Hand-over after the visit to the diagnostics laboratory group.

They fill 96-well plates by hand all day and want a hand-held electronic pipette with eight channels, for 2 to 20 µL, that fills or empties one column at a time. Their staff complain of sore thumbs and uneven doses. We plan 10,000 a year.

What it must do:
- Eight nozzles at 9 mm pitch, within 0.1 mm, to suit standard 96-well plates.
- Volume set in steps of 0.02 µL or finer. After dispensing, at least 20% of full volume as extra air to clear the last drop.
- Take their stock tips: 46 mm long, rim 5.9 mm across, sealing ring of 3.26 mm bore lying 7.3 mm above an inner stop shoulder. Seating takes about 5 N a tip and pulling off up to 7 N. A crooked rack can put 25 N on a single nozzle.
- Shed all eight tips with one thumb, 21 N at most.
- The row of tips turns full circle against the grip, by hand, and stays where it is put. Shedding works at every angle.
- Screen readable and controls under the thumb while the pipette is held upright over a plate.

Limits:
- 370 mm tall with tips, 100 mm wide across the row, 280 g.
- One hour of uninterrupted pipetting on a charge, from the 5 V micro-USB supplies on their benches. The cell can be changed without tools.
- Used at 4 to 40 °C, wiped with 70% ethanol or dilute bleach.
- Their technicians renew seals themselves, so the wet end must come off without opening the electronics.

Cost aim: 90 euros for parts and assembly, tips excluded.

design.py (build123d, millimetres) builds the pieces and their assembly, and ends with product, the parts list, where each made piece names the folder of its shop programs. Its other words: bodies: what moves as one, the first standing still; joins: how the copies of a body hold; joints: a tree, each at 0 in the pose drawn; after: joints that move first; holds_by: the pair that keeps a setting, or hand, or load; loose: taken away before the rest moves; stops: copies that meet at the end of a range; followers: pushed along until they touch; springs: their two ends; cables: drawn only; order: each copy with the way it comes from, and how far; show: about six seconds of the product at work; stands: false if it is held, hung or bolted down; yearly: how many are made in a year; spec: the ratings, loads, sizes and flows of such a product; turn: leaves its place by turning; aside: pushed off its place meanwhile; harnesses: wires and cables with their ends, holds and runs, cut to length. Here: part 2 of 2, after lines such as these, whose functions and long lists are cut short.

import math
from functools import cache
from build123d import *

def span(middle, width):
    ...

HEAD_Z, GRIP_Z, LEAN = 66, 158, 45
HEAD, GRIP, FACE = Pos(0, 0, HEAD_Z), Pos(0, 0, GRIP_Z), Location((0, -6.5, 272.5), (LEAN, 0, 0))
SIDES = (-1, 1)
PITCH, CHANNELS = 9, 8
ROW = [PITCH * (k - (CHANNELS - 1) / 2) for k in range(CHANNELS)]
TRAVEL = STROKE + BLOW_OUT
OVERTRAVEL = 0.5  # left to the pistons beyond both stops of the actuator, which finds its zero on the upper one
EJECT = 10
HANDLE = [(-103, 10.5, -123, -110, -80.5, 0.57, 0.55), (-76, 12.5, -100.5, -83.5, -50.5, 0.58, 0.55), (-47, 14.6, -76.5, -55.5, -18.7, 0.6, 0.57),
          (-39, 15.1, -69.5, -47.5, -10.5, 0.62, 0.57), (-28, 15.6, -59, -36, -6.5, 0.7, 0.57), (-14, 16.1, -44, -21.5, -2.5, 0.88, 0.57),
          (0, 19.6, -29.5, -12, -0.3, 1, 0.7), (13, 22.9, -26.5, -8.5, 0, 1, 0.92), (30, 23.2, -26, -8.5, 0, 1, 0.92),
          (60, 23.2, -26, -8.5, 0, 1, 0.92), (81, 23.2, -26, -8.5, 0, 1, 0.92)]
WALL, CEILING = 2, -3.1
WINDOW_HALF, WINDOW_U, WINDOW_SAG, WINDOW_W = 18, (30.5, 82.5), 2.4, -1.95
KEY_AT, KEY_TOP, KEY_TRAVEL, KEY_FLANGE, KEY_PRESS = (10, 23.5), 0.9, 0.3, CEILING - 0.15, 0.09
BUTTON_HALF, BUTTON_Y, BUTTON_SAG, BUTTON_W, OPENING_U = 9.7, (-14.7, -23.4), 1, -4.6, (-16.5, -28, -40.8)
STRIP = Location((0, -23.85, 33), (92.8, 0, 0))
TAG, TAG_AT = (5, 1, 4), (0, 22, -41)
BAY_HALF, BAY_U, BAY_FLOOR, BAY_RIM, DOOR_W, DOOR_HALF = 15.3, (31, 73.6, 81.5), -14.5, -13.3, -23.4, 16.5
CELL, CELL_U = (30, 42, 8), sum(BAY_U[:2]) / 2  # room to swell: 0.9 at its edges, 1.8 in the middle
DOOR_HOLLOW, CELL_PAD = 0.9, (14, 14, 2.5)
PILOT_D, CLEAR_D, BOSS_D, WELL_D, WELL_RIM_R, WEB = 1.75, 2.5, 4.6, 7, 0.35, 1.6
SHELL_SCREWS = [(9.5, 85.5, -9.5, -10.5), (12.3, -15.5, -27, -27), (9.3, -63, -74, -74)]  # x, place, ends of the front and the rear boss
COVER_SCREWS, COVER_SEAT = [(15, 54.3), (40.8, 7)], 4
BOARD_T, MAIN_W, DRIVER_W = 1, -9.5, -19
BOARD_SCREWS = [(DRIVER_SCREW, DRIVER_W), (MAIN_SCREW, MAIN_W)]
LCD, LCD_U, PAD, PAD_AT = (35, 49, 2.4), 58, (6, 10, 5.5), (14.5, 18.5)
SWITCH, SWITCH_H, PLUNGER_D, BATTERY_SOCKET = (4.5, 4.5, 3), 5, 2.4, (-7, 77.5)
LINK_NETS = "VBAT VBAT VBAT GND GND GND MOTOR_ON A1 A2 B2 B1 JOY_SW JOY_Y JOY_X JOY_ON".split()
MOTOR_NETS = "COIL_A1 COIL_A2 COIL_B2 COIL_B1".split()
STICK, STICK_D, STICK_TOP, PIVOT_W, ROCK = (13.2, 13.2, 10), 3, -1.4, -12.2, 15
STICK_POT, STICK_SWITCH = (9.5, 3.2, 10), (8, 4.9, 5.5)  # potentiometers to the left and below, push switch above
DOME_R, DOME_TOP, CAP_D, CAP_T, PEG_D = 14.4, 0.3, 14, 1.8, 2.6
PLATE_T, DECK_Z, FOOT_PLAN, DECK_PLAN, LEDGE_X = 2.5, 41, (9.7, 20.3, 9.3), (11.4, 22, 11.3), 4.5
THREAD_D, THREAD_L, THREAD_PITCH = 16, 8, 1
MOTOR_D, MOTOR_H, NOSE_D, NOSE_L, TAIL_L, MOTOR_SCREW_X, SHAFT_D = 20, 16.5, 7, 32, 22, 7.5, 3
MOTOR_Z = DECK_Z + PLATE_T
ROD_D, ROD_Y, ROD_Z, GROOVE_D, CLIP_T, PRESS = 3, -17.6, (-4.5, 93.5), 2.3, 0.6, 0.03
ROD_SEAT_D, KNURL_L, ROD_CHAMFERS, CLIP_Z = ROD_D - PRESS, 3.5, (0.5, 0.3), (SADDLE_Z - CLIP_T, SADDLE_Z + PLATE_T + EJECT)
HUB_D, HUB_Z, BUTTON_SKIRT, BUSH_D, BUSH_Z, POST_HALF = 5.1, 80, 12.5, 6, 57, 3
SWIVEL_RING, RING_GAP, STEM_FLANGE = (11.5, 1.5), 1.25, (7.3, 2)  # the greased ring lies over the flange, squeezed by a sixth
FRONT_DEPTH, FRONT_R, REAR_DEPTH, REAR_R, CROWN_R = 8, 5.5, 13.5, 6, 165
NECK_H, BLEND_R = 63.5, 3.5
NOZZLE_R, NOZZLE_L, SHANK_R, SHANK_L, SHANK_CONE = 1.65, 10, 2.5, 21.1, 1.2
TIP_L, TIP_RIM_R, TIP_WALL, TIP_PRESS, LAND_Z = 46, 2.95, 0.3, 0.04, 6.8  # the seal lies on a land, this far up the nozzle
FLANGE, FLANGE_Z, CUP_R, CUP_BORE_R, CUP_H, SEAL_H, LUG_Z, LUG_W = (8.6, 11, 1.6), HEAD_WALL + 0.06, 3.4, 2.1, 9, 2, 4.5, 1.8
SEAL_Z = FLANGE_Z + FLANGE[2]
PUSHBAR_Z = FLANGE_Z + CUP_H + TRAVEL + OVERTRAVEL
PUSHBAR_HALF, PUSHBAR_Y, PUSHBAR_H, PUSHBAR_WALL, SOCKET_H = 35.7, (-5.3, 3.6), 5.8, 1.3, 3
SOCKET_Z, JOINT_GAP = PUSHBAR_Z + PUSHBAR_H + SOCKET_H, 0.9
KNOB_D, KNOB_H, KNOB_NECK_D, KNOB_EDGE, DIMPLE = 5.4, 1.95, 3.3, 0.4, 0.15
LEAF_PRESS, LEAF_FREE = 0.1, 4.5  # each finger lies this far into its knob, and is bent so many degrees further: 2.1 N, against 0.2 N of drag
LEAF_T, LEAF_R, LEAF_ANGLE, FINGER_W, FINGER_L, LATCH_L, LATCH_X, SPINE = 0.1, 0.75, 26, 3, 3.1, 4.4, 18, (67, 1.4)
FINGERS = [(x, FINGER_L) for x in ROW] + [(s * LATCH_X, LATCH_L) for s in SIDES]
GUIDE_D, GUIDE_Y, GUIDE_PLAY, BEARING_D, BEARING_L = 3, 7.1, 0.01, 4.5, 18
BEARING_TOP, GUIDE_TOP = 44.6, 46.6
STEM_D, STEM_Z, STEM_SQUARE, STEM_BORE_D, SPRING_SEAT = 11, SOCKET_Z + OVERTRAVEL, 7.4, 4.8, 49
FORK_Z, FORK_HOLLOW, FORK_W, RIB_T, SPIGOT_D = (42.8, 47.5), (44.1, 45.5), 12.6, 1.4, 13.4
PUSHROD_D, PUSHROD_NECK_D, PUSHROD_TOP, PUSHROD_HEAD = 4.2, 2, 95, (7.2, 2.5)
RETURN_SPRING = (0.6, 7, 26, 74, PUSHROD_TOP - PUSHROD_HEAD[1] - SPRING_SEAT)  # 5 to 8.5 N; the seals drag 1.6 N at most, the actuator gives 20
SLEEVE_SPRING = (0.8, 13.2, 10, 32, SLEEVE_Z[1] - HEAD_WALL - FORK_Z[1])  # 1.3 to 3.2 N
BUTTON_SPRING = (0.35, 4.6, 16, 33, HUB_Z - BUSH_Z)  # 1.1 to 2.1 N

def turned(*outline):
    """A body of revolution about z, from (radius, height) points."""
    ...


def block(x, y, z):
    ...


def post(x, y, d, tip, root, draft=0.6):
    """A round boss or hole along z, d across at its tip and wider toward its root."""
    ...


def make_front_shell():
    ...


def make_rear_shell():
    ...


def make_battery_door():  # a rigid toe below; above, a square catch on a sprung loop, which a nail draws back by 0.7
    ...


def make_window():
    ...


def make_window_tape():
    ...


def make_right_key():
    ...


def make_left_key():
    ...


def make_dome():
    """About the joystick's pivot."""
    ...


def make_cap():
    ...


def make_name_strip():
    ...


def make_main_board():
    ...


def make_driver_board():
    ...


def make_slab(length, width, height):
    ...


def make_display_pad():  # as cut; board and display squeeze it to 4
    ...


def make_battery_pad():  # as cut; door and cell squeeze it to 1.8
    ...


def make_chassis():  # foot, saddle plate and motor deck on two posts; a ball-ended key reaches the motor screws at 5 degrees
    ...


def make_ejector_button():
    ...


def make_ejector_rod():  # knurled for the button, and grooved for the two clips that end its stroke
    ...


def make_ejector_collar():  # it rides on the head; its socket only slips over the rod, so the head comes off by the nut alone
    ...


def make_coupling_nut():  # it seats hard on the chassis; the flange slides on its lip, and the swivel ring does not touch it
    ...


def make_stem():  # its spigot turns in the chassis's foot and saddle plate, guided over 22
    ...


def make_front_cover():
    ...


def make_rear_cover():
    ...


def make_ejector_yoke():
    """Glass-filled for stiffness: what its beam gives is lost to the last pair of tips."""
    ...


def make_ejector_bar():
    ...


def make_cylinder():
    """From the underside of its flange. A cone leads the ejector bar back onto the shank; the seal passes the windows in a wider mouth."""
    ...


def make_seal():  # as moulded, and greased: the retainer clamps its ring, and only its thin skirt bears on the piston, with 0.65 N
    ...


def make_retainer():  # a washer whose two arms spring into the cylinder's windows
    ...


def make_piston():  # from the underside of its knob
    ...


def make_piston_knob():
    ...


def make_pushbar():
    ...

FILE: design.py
def make_spring_clip():
    """A shallow V, lying on its rear leg: a finger presses each piston, and two longer ones latch in the pushbar's roof"""
    with BuildPart() as clip:
        add(block(span(0, SPINE[0]), (FINGER_L - SPINE[1], FINGER_L), (0, LEAF_T)))
        for x, length in FINGERS:
            with BuildSketch(Plane.YZ.offset(x)):
                with BuildLine():
                    Line((FINGER_L, LEAF_T / 2), (0, LEAF_T / 2))
                    bend = JernArc((0, LEAF_T / 2), (-1, 0), LEAF_R + LEAF_T / 2, -2 * LEAF_ANGLE)
                    Line(bend @ 1, bend @ 1 + (bend % 1) * length)
                trace(line_width=LEAF_T)
            extrude(amount=FINGER_W / 2, both=True)
    return clip.part


def make_bearing():  # knurled outside
    r = (BEARING_D + PRESS) / 2
    return turned((GUIDE_D / 2, 0), (r, 0), (r, BEARING_L - 0.4), (r - 0.2, BEARING_L), (GUIDE_D / 2, BEARING_L))


def make_guide_shaft():
    length, r = GUIDE_TOP - FLANGE_Z - 0.2, (GUIDE_D - GUIDE_PLAY) / 2
    return turned((0, 0), (r, 0), (r, length), (0, length))


def make_pushrod():
    r, neck, (head_d, head_h), foot = PUSHROD_D / 2, PUSHROD_NECK_D / 2, PUSHROD_HEAD, SOCKET_Z - PUSHBAR_WALL
    return turned((0, foot - 1.6), (r, foot - 1.6), (r, foot), (neck, foot), (neck, SOCKET_Z + JOINT_GAP), (r, SOCKET_Z + JOINT_GAP), (r, PUSHROD_TOP - head_h),
                  (head_d / 2, PUSHROD_TOP - head_h), (head_d / 2, PUSHROD_TOP), (0, PUSHROD_TOP))


def make_spring(wire, outside, coils, free, fitted):
    return turned((outside / 2 - wire, 0), (outside / 2, 0), (outside / 2, fitted), (outside / 2 - wire, fitted))


def make_return_spring():
    return make_spring(*RETURN_SPRING)


def make_sleeve_spring():
    return make_spring(*SLEEVE_SPRING)


def make_button_spring():
    return make_spring(*BUTTON_SPRING)


# Bought parts
def make_tip():
    """A thin, ribbed socket with a sealing bead, and a shoulder that stops on the nozzle's end."""
    stop, ring, bore = HEAD_Z + FLANGE_Z - SHANK_L - NOZZLE_L, NOZZLE_R - TIP_PRESS / 2, NOZZLE_R + 0.1
    bead, rim = stop + LAND_Z + 0.4, TIP_L - 1
    with BuildPart() as tip:
        add(turned((0.2, 0), (0.47, 0), (0.85, 14), (1.45, 30.5), (bore + TIP_WALL, 32.5), (bore + TIP_WALL, rim), (TIP_RIM_R, rim), (TIP_RIM_R, TIP_L), (1.9, TIP_L),
                   (bore, bead + 0.4), (ring, bead + 0.2), (ring, bead), (bore, bead - 0.2), (NOZZLE_R - 0.1, stop), (1.1, stop), (1, 30.5), (0.5, 14)))
        with PolarLocations(0, 8, start_angle=22.5):
            add(block((1.95, 2.45), span(0, 0.4), (32.5, rim)))
    return tip.part


def make_motor():
    with BuildPart() as motor:
        add([post(0, 0, MOTOR_D, 0, MOTOR_H, 0), post(0, 0, NOSE_D, -NOSE_L, MOTOR_H + TAIL_L, 0)])
        add([post(0, 0, SHAFT_D + 0.06, -NOSE_L, MOTOR_H + TAIL_L - 1, 0), block(span(0, 4.06), span(0, 4.06), (1.5 - NOSE_L, 6.5 + TRAVEL - NOSE_L)),
             *(post(s * MOTOR_SCREW_X, 0, 2, 0, 5, 0) for s in SIDES)], mode=Mode.SUBTRACT)
    return motor.part


def make_lead_screw():
    tip = HEAD_Z + PUSHROD_TOP - GRIP_Z - MOTOR_Z
    with BuildPart() as screw:
        add(post(0, 0, SHAFT_D, tip, MOTOR_H + TAIL_L - 2, 0))
        fillet(screw.edges().sort_by(Axis.Z)[0], 0.8)
        add(block(span(0, 4), span(0, 4), (1.5 + TRAVEL - NOSE_L, 6.5 + TRAVEL - NOSE_L)))
    return screw.part


def stick_outline(grow=0):
    with BuildSketch() as outline:
        Circle(STICK_D / 2 + grow)
        Rectangle(2.2 + 2 * grow, 4, mode=Mode.INTERSECT)
    return outline.sketch


def make_joystick():
    with BuildPart() as base:
        with Locations((0, 0, DRIVER_W - PIVOT_W)):
            add(make_slab(*STICK))
            for size, angle in ((STICK_POT, 90), (STICK_POT, 180), (STICK_SWITCH, 0)):
                add(Rot(0, 0, angle) * Pos(0, (STICK[1] + size[1]) / 2, 0) * make_slab(*size))
        Sphere(2.55, mode=Mode.SUBTRACT)
        add(post(0, 0, STICK_D / math.cos(math.radians(ROCK)), 0, 5, ROCK), mode=Mode.SUBTRACT)
    return base.part


def make_joystick_lever():
    with BuildPart() as lever:
        Sphere(2.5)
        add(post(0, 0, STICK_D, 0, 5, 0))
        with BuildSketch(Plane.XY.offset(5)):
            add(stick_outline())
        extrude(amount=STICK_TOP - PIVOT_W - 5)
    return lever.part


def make_switch():
    with BuildPart() as switch:
        add(make_slab(*SWITCH))
        add([post(0, 0, PLUNGER_D + 0.06, 1.5, 4, 0), post(0, 0, 3.46, 1.5 - KEY_TRAVEL, 2.5, 0)], mode=Mode.SUBTRACT)
    return switch.part


def make_switch_plunger():
    return turned((0, 1.5), (1.7, 1.5), (1.7, 2.5), (PLUNGER_D / 2, 2.5), (PLUNGER_D / 2, SWITCH_H), (0, SWITCH_H))


def make_screw(length):
    return turned((0, -length), (0.2, -length), (1.1, 1.76 - length), (1.1, 0), (2.1, 0), (2.1, 1.06), (1.4, 1.83), (0, 1.83))


def make_motor_screw():
    with BuildPart() as screw:
        add(turned((0, -6), (1, -6), (1, 0), (1.9, 0), (1.9, 2), (0, 2)))
        with BuildSketch(Plane.XY.offset(1)):
            RegularPolygon(0.75, 6, major_radius=False)
        extrude(amount=1, mode=Mode.SUBTRACT)
    return screw.part


def make_e_clip():
    with BuildPart() as clip:
        with BuildSketch():
            Circle(3)
            Circle(GROOVE_D / 2, mode=Mode.SUBTRACT)
            Polygon((0, 0.95), (3, 1.4), (3, -1.4), (0, -0.95), align=None, mode=Mode.SUBTRACT)
        extrude(amount=CLIP_T)
    return clip.part


def make_o_ring(bore, cord):
    with BuildPart() as ring:
        Torus((bore + cord) / 2, cord / 2)
    return ring.part


if __name__ == "__main__":
    def along_row(z, piece):
        return [HEAD * Pos(x, 0, z) * piece for x in ROW]

    long_screw, switch, plunger, pad = make_screw(9.5), make_switch(), make_switch_plunger(), make_display_pad()
    KNOB_Z, FLIP = PUSHBAR_Z + PUSHBAR_WALL, Rot(180, 0, 0)
    CLIP = Pos(0, 0, KNOB_Z + KNOB_H - DIMPLE - LEAF_PRESS + LEAF_R + LEAF_T) * Rot(LEAF_ANGLE, 0, 0) * Pos(0, 0, -LEAF_R - LEAF_T)
    assembly = Compound(children=[
        FACE * make_rear_shell(),  # Rear shell-1
        FACE * make_front_shell(),  # Front shell-1
        FACE * make_battery_door(),  # Battery door-1
        FACE * Pos(0, CELL_U, BAY_FLOOR - CELL[2]) * make_slab(*CELL),  # Battery-1
        FACE * Pos(0, CELL_U, DOOR_W - DOOR_HOLLOW) * make_battery_pad(),  # Battery pad-1
        FACE * Pos(TAG_AT) * make_slab(*TAG),  # RFID tag-1
        FACE * make_window(),  # Window-1
        FACE * Pos(0, 0, WINDOW_W) * make_window_tape(),  # Window tape-1
        FACE * Pos(0, LCD_U, CEILING - LCD[2]) * make_slab(*LCD),  # Display-1
        *[FACE * Pos(s * PAD_AT[0], LCD_U + t * PAD_AT[1], MAIN_W) * pad for s in SIDES for t in SIDES],  # Display pad
        FACE * Pos(0, 0, MAIN_W - BOARD_T) * make_main_board(),  # Main board-1
        FACE * Pos(0, 0, DRIVER_W - BOARD_T) * make_driver_board(),  # Driver board-1
        *[FACE * Pos(s * KEY_AT[0], KEY_AT[1], MAIN_W) * switch for s in SIDES],  # Key switch
        *[FACE * Pos(s * KEY_AT[0], KEY_AT[1], MAIN_W) * plunger for s in SIDES],  # Switch plunger
        FACE * make_left_key(),  # Left key-1
        FACE * make_right_key(),  # Right key-1
        FACE * Pos(0, 0, PIVOT_W) * make_joystick(),  # Joystick-1
        FACE * Pos(0, 0, PIVOT_W) * make_joystick_lever(),  # Joystick lever-1
        FACE * Pos(0, 0, PIVOT_W) * make_dome(),  # Dome-1
        FACE * Pos(0, 0, DOME_TOP) * make_cap(),  # Cap-1
        GRIP * STRIP * make_name_strip(),  # Name strip-1
        *[FACE * Pos(s * x, u, end - WEB) * FLIP * make_screw(8) for x, u, _, end in SHELL_SCREWS for s in SIDES],  # Shell screw
        *[FACE * Pos(s * x, u, w) * make_screw(6.5) for (x, u), w in BOARD_SCREWS for s in SIDES],  # Board screw
        GRIP * make_chassis(),  # Chassis-1
        GRIP * Pos(0, 0, MOTOR_Z) * make_motor(),  # Motor-1
        GRIP * Pos(0, 0, MOTOR_Z) * make_lead_screw(),  # Lead screw-1
        *[GRIP * Pos(s * MOTOR_SCREW_X, 0, DECK_Z + 0.05) * FLIP * make_motor_screw() for s in SIDES],  # Motor screw
        GRIP * make_ejector_button(),  # Ejector button-1
        GRIP * Pos(0, ROD_Y, 0) * make_ejector_rod(),  # Ejector rod-1
        GRIP * Pos(0, ROD_Y, BUSH_Z) * make_button_spring(),  # Button spring-1
        *[GRIP * Pos(0, ROD_Y, z) * make_e_clip() for z in CLIP_Z],  # Rod clip
        GRIP * make_ejector_collar(),  # Ejector collar-1
        GRIP * make_coupling_nut(),  # Coupling nut-1
        GRIP * Pos(0, 0, -THREAD_L - RING_GAP / 2) * make_o_ring(*SWIVEL_RING),  # Swivel ring-1
        HEAD * make_stem(),  # Stem-1
        HEAD * make_rear_cover(),  # Rear cover-1
        HEAD * make_front_cover(),  # Front cover-1
        *[HEAD * Pos(s * x, COVER_SEAT, z) * Rot(-90, 0, 0) * long_screw for x, z in COVER_SCREWS for s in SIDES],  # Cover screw
        HEAD * make_ejector_yoke(),  # Ejector yoke-1
        HEAD * Pos(0, 0, FORK_Z[1]) * make_sleeve_spring(),  # Sleeve spring-1
        HEAD * make_ejector_bar(),  # Ejector bar-1
        HEAD * make_pushrod(),  # Pushrod-1
        HEAD * Pos(0, 0, SPRING_SEAT) * make_return_spring(),  # Return spring-1
        HEAD * Pos(0, 0, SOCKET_Z + JOINT_GAP / 2) * make_o_ring(PUSHROD_NECK_D, 1.2),  # Joint ring-1
        HEAD * Pos(0, 0, PUSHBAR_Z) * make_pushbar(),  # Pushbar-1
        HEAD * Pos(0, GUIDE_Y, BEARING_TOP) * FLIP * make_bearing(),  # Bearing-1
        HEAD * Pos(0, GUIDE_Y, FLANGE_Z + 0.1) * make_guide_shaft(),  # Guide shaft-1
        HEAD * CLIP * make_spring_clip(),  # Spring clip-1
        *along_row(KNOB_Z, make_piston()),  # Piston
        *along_row(KNOB_Z, make_piston_knob()),  # Piston knob
        *along_row(FLANGE_Z, make_cylinder()),  # Cylinder
        *along_row(SEAL_Z, make_seal()),  # Seal
        *along_row(SEAL_Z + SEAL_H, make_retainer()),  # Retainer
        *along_row(-HEAD_Z, make_tip()),  # Tip
    ])

WHITE, BLUE = "#eceef1 plastic", "#33376e plastic"
MADE = {
    "Rear shell": ("PC-ABS", BLUE), "Front shell": ("PC-ABS", WHITE), "Battery door": ("PC-ABS", BLUE), "Window": ("PC", "clear"),
    "Window tape": ("PET", "black plastic"), "Display pad": ("foam", "black foam"), "Battery pad": ("foam", "black foam"),
    "Main board": ("FR4", "green plastic"), "Driver board": ("FR4", "green plastic"),
    "Left key": ("ABS", BLUE), "Right key": ("ABS", BLUE), "Dome": ("ABS", WHITE), "Cap": ("ABS", BLUE), "Name strip": ("ABS", "chrome"),
    "Chassis": ("PBT-GF30", "black plastic"), "Ejector button": ("PC-ABS", BLUE), "Ejector rod": ("stainless steel 17-4PH", "stainless steel"),
    "Ejector collar": ("PC-ABS", BLUE), "Coupling nut": ("PC-ABS", BLUE), "Stem": ("PEI", BLUE), "Rear cover": ("PC-ABS", BLUE), "Front cover": ("PC-ABS", WHITE),
    "Ejector yoke": ("PBT-GF30", BLUE), "Ejector bar": ("PC-ABS", BLUE), "Pushrod": ("PEI", "black plastic"), "Pushbar": ("PEI", "#b9822d plastic"),
    "Bearing": ("brass C360", "brass"), "Guide shaft": ("stainless steel 303", "stainless steel"), "Spring clip": ("stainless spring steel 301", "stainless steel"),
    "Piston": ("stainless steel 316", "stainless steel"), "Piston knob": ("PEI", "#b9822d plastic"), "Cylinder": ("PEI", "black plastic"),
    "Seal": ("rubber FKM", "black rubber"), "Retainer": ("acetal (POM)", WHITE),
    **{name: ("stainless steel 304", "stainless steel") for name in ("Return spring", "Sleeve spring", "Button spring")}}
THREAD = {"d": THREAD_D, "pitch": THREAD_PITCH, "from": [0, 0, -THREAD_L], "to": [0, 0, 0]}  # M16 x 1
EXTRA = {"Chassis": {"threads": [{"male": True, **THREAD}]}, "Coupling nut": {"threads": [{"male": False, **THREAD}]}, "Spring clip": {"flexible": True}}
ACTUATOR = "captive linear stepper actuator 20 mm, two phases of 46 ohm at 0.16 A, 2.4 W in all, 20 N, 21 mm stroke, 0.02 mm a full step"
JOYSTICK, KEY_SWITCH = "thumb joystick, RKJXV pattern, two 10k potentiometers, push switch, spring centred", "tactile switch 4.5x4.5x5, 2 N"
BOUGHT = {
    "Tip": {"bought": "pipette tip 20 uL", "material": "PP medical", "finish": "clear", "grams": 0.2},
    "Battery": {"bought": "protected lithium-ion pack 3.7 V 1200 mAh with thermistor", "finish": "aluminium", "grams": 22},
    "RFID tag": {"bought": "passive RFID tag 5x4", "finish": "black plastic", "grams": 0.1},
    "Display": {"bought": "colour LCD display 2 inch, backlit, 3.3 V 0.15 W", "finish": "#1b2168 plastic", "grams": 8},
    "Key switch": {"bought": KEY_SWITCH, "finish": "black plastic", "grams": 0.2}, "Switch plunger": {"bought": KEY_SWITCH, "finish": "black plastic", "grams": 0.05},
    "Joystick": {"bought": JOYSTICK, "finish": "steel", "grams": 5}, "Joystick lever": {"bought": JOYSTICK, "finish": "steel", "grams": 0.5},
    "Motor": {"bought": ACTUATOR, "finish": "steel", "grams": 32,
              "threads": [{"male": False, "d": 2, "pitch": 0.4, "from": [s * MOTOR_SCREW_X, 0, 0], "to": [s * MOTOR_SCREW_X, 0, 5]} for s in SIDES]},
    "Lead screw": {"bought": ACTUATOR, "finish": "stainless steel", "grams": 4},
    "Shell screw": {"bought": "TAPPING 2.2x8"}, "Board screw": {"bought": "TAPPING 2.2x6.5"},
    "Cover screw": {"bought": "TAPPING 2.2x9.5"}, "Motor screw": {"bought": "ISO4762 M2x6"}, "Rod clip": {"bought": "DIN6799 2.3"},
    "Swivel ring": {"bought": "ORING 11.5x1.5"}, "Joint ring": {"bought": "ORING 2x1.2"}}


def copies(name, count=CHANNELS):
    return [f"{name}-{k + 1}" for k in range(count)]


def at(frame, *point):
    return list((frame * Pos(*point)).position)


def put(names, way, travel):
    return {"put": [names] if isinstance(names, str) else names, "from": way, "travel": travel}


UP, DOWN, FRONT, BACK, LEFT = [0, 0, 1], [0, 0, -1], [0, -1, 0], [0, 1, 0], [-1, 0, 0]
OUT = list(Plane(FACE).z_dir)
IN = [-v for v in OUT]
TOPWARD, GRIPWARD = list(Plane(FACE).y_dir), list(-Plane(FACE).y_dir)
NUMBERS = range(1, CHANNELS + 1)
KEYS = {1: "Left key", 2: "Right key"}
EJECTOR = ["Ejector button-1", "Ejector rod-1", *copies("Rod clip", 2)]

product = {
    "name": "Electronic 8-channel pipette, 2 to 20 uL", "yearly": 10000, "stands": False,
    "pieces": {name: {"folder": name.lower().replace(" ", "_"), "material": material, "finish": finish, **EXTRA.get(name, {})} for name, (material, finish) in MADE.items()} | BOUGHT,
    "bodies": {
        "handle": ["Rear shell-1"], "screw": ["Lead screw-1"], "stick": ["Joystick lever-1", "Dome-1", "Cap-1"],
        **{key.lower(): [f"{key}-1", f"Switch plunger-{n}"] for n, key in KEYS.items()},
        "ejector": EJECTOR, "collar": ["Ejector collar-1"],
        "head": ["Rear cover-1", "Front cover-1", "Stem-1", "Guide shaft-1", *copies("Cover screw", 4), *copies("Cylinder"), *copies("Seal"), *copies("Retainer")],
        "pistons": ["Pushbar-1", "Pushrod-1", "Joint ring-1", "Bearing-1", "Spring clip-1", *copies("Piston"), *copies("Piston knob")],
        "stripper": ["Ejector yoke-1", "Ejector bar-1"], **{f"tip {n}": [f"Tip-{n}"] for n in NUMBERS}},
    "joins": [
        ["Window tape-1", "Front shell-1", "glue"], ["Window-1", "Window tape-1", "glue"], ["Name strip-1", "Front shell-1", "glue"], ["RFID tag-1", "Rear shell-1", "glue"],
        *([pad, other, "glue"] for pad in copies("Display pad", 4) for other in ("Main board-1", "Display-1")),
        ["Battery pad-1", "Battery door-1", "glue"], ["Battery door-1", "Rear shell-1", "snap"],
        *([switch, "Main board-1", "solder"] for switch in copies("Key switch", 2)), ["Joystick-1", "Driver board-1", "solder"],
        ["Dome-1", "Joystick lever-1", "glue"], ["Cap-1", "Dome-1", "glue"], ["Ejector button-1", "Ejector rod-1", "press"],
        *([f"{key}-1", f"Switch plunger-{n}", "press"] for n, key in KEYS.items()),
        ["Bearing-1", "Pushbar-1", "press"], ["Spring clip-1", "Pushbar-1", "snap"], ["Ejector bar-1", "Ejector yoke-1", "snap"],
        *([f"Piston knob-{n}", f"Piston-{n}", "overmould"] for n in NUMBERS), *([f"Piston knob-{n}", "Spring clip-1", "clamp"] for n in NUMBERS),
        *([screw, "Motor-1", "glue"] for screw in copies("Motor screw", 2)),  # thread lock, which can be undone
        *([f"Retainer-{n}", f"Cylinder-{n}", "snap"] for n in NUMBERS)],
    "joints": [
        {"name": "motor", "type": "slide", "on": "handle", "moves": "screw", "at": at(GRIP, 0, 0, MOTOR_Z), "axis": DOWN, "range": [0, TRAVEL], "holds_by": ["Motor-1", "Lead screw-1"]},
        {"name": "swivel", "type": "hinge", "on": "handle", "moves": "head", "at": at(GRIP, 0, 0, -THREAD_L), "axis": UP,
         "holds_by": ["Swivel ring-1", "Stem-1"]},
        {"name": "stroke", "type": "slide", "on": "head", "moves": "pistons", "at": at(HEAD, 0, GUIDE_Y, PUSHBAR_Z), "axis": DOWN, "range": [-OVERTRAVEL, TRAVEL + OVERTRAVEL]},
        {"name": "eject", "type": "slide", "on": "handle", "moves": "ejector", "at": at(GRIP, 0, ROD_Y, DECK_Z), "axis": DOWN, "range": [0, EJECT]},
        {"name": "collar", "type": "slide", "on": "handle", "moves": "collar", "at": at(GRIP, 0, ROD_Y, 0), "axis": DOWN, "range": [0, EJECT]},
        {"name": "strip", "type": "slide", "on": "head", "moves": "stripper", "at": at(HEAD, 0, 0, NECK_H), "axis": DOWN, "range": [0, EJECT]},
        {"name": "stick", "type": "ball", "on": "handle", "moves": "stick", "at": at(FACE, 0, 0, PIVOT_W), "axis": OUT,
         "range": [-ROCK, ROCK], "holds_by": ["Joystick-1", "Joystick lever-1"]},  # a gimbal: it can't spin, springs to the middle, and presses in by 0.5
        *({"name": key.lower(), "type": "slide", "on": "handle", "moves": key.lower(), "at": at(FACE, SIDES[n - 1] * KEY_AT[0], KEY_AT[1], CEILING), "axis": IN,
           "range": [0, KEY_TRAVEL], "holds_by": [f"Key switch-{n}", f"Switch plunger-{n}"]} for n, key in KEYS.items()),
        *({"name": f"tip {n}", "type": "slide", "on": "head", "moves": f"tip {n}", "at": [x, 0, TIP_L], "axis": DOWN, "range": [0, 12], "loose": True,
           "holds_by": [f"Tip-{n}", f"Cylinder-{n}"]} for n, x in zip(NUMBERS, ROW))],
    "stops": [
        *({"joint": "motor", "at": end, "between": ["Lead screw-1", "Motor-1"]} for end in (0, TRAVEL)),
        {"joint": "stroke", "at": -OVERTRAVEL, "between": ["Pushbar-1", "Stem-1"]}, {"joint": "stroke", "at": TRAVEL + OVERTRAVEL, "between": ["Pushbar-1", "Cylinder-4"]},
        {"joint": "eject", "at": 0, "between": ["Rod clip-1", "Chassis-1"]}, {"joint": "eject", "at": EJECT, "between": ["Rod clip-2", "Chassis-1"]},
        {"joint": "strip", "at": 0, "between": ["Ejector yoke-1", "Rear cover-1"]},
        *({"joint": key.lower(), "at": end, "between": [f"Switch plunger-{n}", f"Key switch-{n}"]} for n, key in KEYS.items() for end in (0, KEY_TRAVEL))],
    "followers": [{"joint": "stroke", "between": ["Pushrod-1", "Lead screw-1"], "toward": -1},
                  {"joint": "collar", "between": ["Ejector collar-1", "Ejector rod-1"], "toward": -1}, {"joint": "strip", "between": ["Ejector yoke-1", "Ejector collar-1"], "toward": -1},
                  *({"joint": f"tip {n}", "between": [f"Tip-{n}", "Ejector bar-1"], "toward": -1} for n in NUMBERS)],  # nothing lifts a tip back: once stripped, it drops off
    "springs": [
        {"copy": "Return spring-1", "from": ["head", at(HEAD, 0, 0, SPRING_SEAT)], "to": ["pistons", at(HEAD, 0, 0, SPRING_SEAT + RETURN_SPRING[4])]},
        {"copy": "Sleeve spring-1", "from": ["head", at(HEAD, 0, 0, FORK_Z[1])], "to": ["stripper", at(HEAD, 0, 0, FORK_Z[1] + SLEEVE_SPRING[4])]},
        {"copy": "Button spring-1", "from": ["handle", at(GRIP, 0, ROD_Y, BUSH_Z)], "to": ["ejector", at(GRIP, 0, ROD_Y, HUB_Z)]}],
    "harnesses": [
        {"name": "Display flex", "after": "Display-1",
         "ends": {"board": {"board": "Main board-1", "ref": "J3"},
                  "display": {"on": "Display-1", "by": "lead", "at": at(FACE, 0, LCD_U - LCD[1] / 2, CEILING - 2), "out": GRIPWARD, "row": LEFT}},
         "runs": [["board", 8.5, "display"]], "cables": [{"kind": "FFC 10-way 0.5 pitch", "from": "board", "to": "display"}]},
        {"name": "Board link", "after": "Board screw-2",  # plugged while the main board is held off; its loop then slides in over the battery bay
         "ends": {"main": {"board": "Main board-1", "ref": "J4"}, "driver": {"board": "Driver board-1", "ref": "J1"}},
         "runs": [["driver", 75, *(at(FACE, 0, u, w) for u, w in ((31, -12.9), (52, -13), (53.2, -11.9), (52, -10.8))), "main"]],
         "cables": [{"kind": "FFC 15-way 0.5 pitch", "from": "driver", "to": "main",
                     "cores": [[net, str(k + 1), str(len(LINK_NETS) - k), "white", 0.27 * (k < 6)] for k, net in enumerate(LINK_NETS)]}]},
        {"name": "Motor lead", "after": "@driver",
         "ends": {"board": {"board": "Driver board-1", "ref": "J2"},
                  "motor": {"on": "Motor-1", "by": "lead", "at": at(GRIP, 0, -7.5, MOTOR_Z + MOTOR_H), "out": UP, "row": LEFT, "pitch": 1}},
         "runs": [["board", 32, "motor"]],
         "wires": [[net, f"board.{k}", f"motor.{k}", f"AWG30 {colour}", 0.15] for k, (net, colour) in enumerate(zip(MOTOR_NETS, ("red", "blue", "green", "black")), 1)]},
        {"name": "Battery lead", "after": "Battery-1",
         "ends": {"board": {"board": "Main board-1", "ref": "J2"},
                  "cell": {"on": "Battery-1", "by": "lead", "at": at(FACE, 9, CELL_U + CELL[1] / 2, BAY_FLOOR - CELL[2] / 2), "out": TOPWARD, "row": OUT, "pitch": 1}},
         "runs": [["board", 25, "cell"]],
         "wires": [["VBAT", "board.1", "cell.1", "AWG28 red", 0.9], ["CELL_N", "board.2", "cell.2", "AWG28 black", 0.9], ["NTC", "board.3", "cell.3", "AWG28 yellow"]]}],
    "order": [
        {"put": ["Rear shell-1"]}, put("RFID tag-1", OUT, 40),
        {"group": "drive", "steps": [
            {"put": ["Chassis-1"]}, put(["Motor-1", "Lead screw-1"], UP, 45), {"put": copies("Motor screw", 2), "path": [[0, 0, -8]]},
            put("Ejector rod-1", UP, 55), put(copies("Rod clip", 2), LEFT, 10), put("Button spring-1", UP, 50), put("Ejector button-1", UP, 25)]},
        put("@drive", OUT, 60),
        {"group": "driver", "steps": [{"put": ["Driver board-1"]}, put(["Joystick-1", "Joystick lever-1"], OUT, 10)]},
        {"put": ["@driver"], "path": [[6 * v for v in OUT], [2 * v for v in TOPWARD], [25 * v for v in OUT]]}, put(copies("Board screw", 2), OUT, 25),
        {"group": "main", "steps": [{"put": ["Main board-1"]}, *(put([f"Key switch-{n}", f"Switch plunger-{n}"], OUT, 10) for n in KEYS),
                                    put(copies("Display pad", 4), OUT, 10), put("Display-1", OUT, 10)]},
        put("@main", OUT, 20), put(copies("Board screw", 4)[2:], OUT, 15), put("Dome-1", OUT, 15), put("Cap-1", OUT, 10),
        put(["Left key-1", "Right key-1"], OUT, 10),
        put("Front shell-1", OUT, 60) | {"aside": {copy: [0, 0, -EJECT] for copy in EJECTOR}}, put(copies("Shell screw", 6), IN, 35),  # with the ejector held down
        put("Window tape-1", OUT, 10), put("Window-1", OUT, 10), put("Name strip-1", FRONT, 10), put("Battery-1", IN, 20),
        {"group": "door", "steps": [{"put": ["Battery door-1"]}, put("Battery pad-1", OUT, 15)]},
        {"put": ["@door"], "turn": {"at": at(FACE, 0, BAY_U[0], HANDLE[-2][2]), "axis": LEFT, "angle": 16}, "path": [[1.5 * v for v in TOPWARD], [20 * v for v in IN]]},
        {"group": "head", "steps": [
            {"put": ["Rear cover-1"]},
            {"group": "pushbar", "steps": [{"put": ["Pushbar-1"]}, put("Bearing-1", UP, 15), put("Spring clip-1", FRONT, 15), put("Guide shaft-1", DOWN, 50)]},
            {"group": "stem", "steps": [{"put": ["Stem-1"]}, put("Swivel ring-1", UP, 30), put("Coupling nut-1", DOWN, 55), put("Ejector collar-1", DOWN, 65),
                                        put("Ejector yoke-1", DOWN, 40), put("Sleeve spring-1", DOWN, 35), put("Return spring-1", UP, 60),
                                        {"group": "pushrod", "steps": [{"put": ["Pushrod-1"]}, put("Joint ring-1", DOWN, 6)]}, put("@pushrod", UP, 75),
                                        put("@pushbar", BACK, 20)]},  # the bar holds pushrod and springs on the stem
            put("@stem", FRONT, 30),
            *(step for n in NUMBERS for step in (
                {"group": f"piston {n}", "steps": [{"put": [f"Piston-{n}"]}, put(f"Piston knob-{n}", UP, 5)]},  # the knob is moulded on
                {"group": f"channel {n}", "steps": [{"put": [f"Cylinder-{n}"]}, put(f"Seal-{n}", UP, 10), put(f"Retainer-{n}", UP, 10), put(f"@piston {n}", UP, 12)]},
                put(f"@channel {n}", FRONT, 20))),
            put("Front cover-1", FRONT, 25), put(copies("Cover screw", 4), BACK, 22), put("Ejector bar-1", DOWN, 35)]},
        put("@head", DOWN, 30),  # the collar slips on its rod, and is held down to bare the nut, which is screwed home
        put(copies("Tip"), DOWN, 12)],
    "show": [{"light": True, "seconds": 0.4}, {"move": {"right key": KEY_TRAVEL}, "seconds": 0.2}, {"move": {"right key": 0, "stick.tilt": ROCK, "motor": TRAVEL}, "seconds": 1.2},
             {"move": {"stick.tilt": -ROCK, "motor": 0}, "seconds": 1.2}, {"move": {"stick.tilt": 0, "swivel": 60}, "seconds": 0.9}, {"move": {"swivel": 0}, "seconds": 0.7},
             {"move": {"eject": EJECT}, "seconds": 1}],
    "spec": {
        "size": [89, 101, 336], "grams": 240, "volts": 3.7, "watts": 2.8, "run_hours": 1.5, "range_c": [4, 40],  # watts and hours with the motor running all the time
        "mates": [["Cylinder-1", "pitch 9"]], "wetted": copies("Tip"), "meets": ["water", "ethanol"],
        "work": [{"drive": "motor", "by": "motor", "out": "stroke", "travel": TRAVEL, "newtons": 4, "rated": 20},
                 {"drive": "eject", "by": "finger", "out": "strip", "travel": EJECT, "newtons": 14}],
        "loads": [{"on": "Cylinder-4", "newtons": 25, "way": UP, "at": at(HEAD, ROW[3], 0, FLANGE_Z - SHANK_L - NOZZLE_L)}, {"joint": "eject", "newtons": 21}],
        "acts": [
            {"act": "lift", "mate": "stand", "grip": "Front shell-1", "at": at(GRIP, 13, 0, 40), "by": [], "curve": [[0, 2.4], [50, 2.4]], "source": "worked"},
            {"act": "key press", "joint": "right key", "from": 0, "to": KEY_TRAVEL, "grip": "Right key-1", "at": at(FACE, *KEY_AT, KEY_TOP), "hold": "Rear shell-1",
             "by": ["snap dome of the bought switch"], "curve": [[0, 0], [0.18, 2], [0.25, 1.1], [KEY_TRAVEL, 2.5]], "source": "worked"},
            {"act": "rock joystick", "joint": "stick.tilt", "from": 0, "to": ROCK, "grip": "Cap-1", "at": at(FACE, 3, -3, DOME_TOP + CAP_T), "hold": "Rear shell-1",
             "by": ["centring spring of the bought joystick"], "curve": [[0, 0], [1, 0.6], [ROCK, 1.2]], "source": "worked"},
            {"act": "turn head", "joint": "swivel", "from": 0, "to": 90, "grip": "Front cover-1", "at": at(HEAD, 35, -FRONT_DEPTH, 30), "hold": "Rear shell-1",
             "by": [["Swivel ring-1", "Stem-1"]], "curve": [[0, 0], [2, 2], [6, 1.6], [90, 1.6]], "source": "worked"},
            {"act": "tip on", "joint": "tip 1", "from": 12, "to": 0, "grip": "Tip-1", "at": [ROW[0], -TIP_RIM_R, TIP_L - 0.5], "hold": "Rear shell-1",
             "by": [["Tip-1", "Cylinder-1"]], "curve": [[12, 0], [0.7, 0], [0.4, 3.5], [0.1, 3], [0, 5]], "source": "maker, for an earlier model: 25 N for eight tips"},
            {"act": "tip eject", "joint": "eject", "from": 0, "to": EJECT, "grip": "Ejector button-1", "at": at(FACE, 0, OPENING_U[1], BUTTON_W), "hold": "Rear shell-1",
             "by": ["Button spring-1", "Sleeve spring-1", *([f"Tip-{n}", f"Cylinder-{n}"] for n in NUMBERS)],
             "curve": [[0, 2.5], [5.7, 4], [5.9, 17], [8.3, 18], [8.6, 4.9], [EJECT, 5.3]], "source": "worked"}]},
}
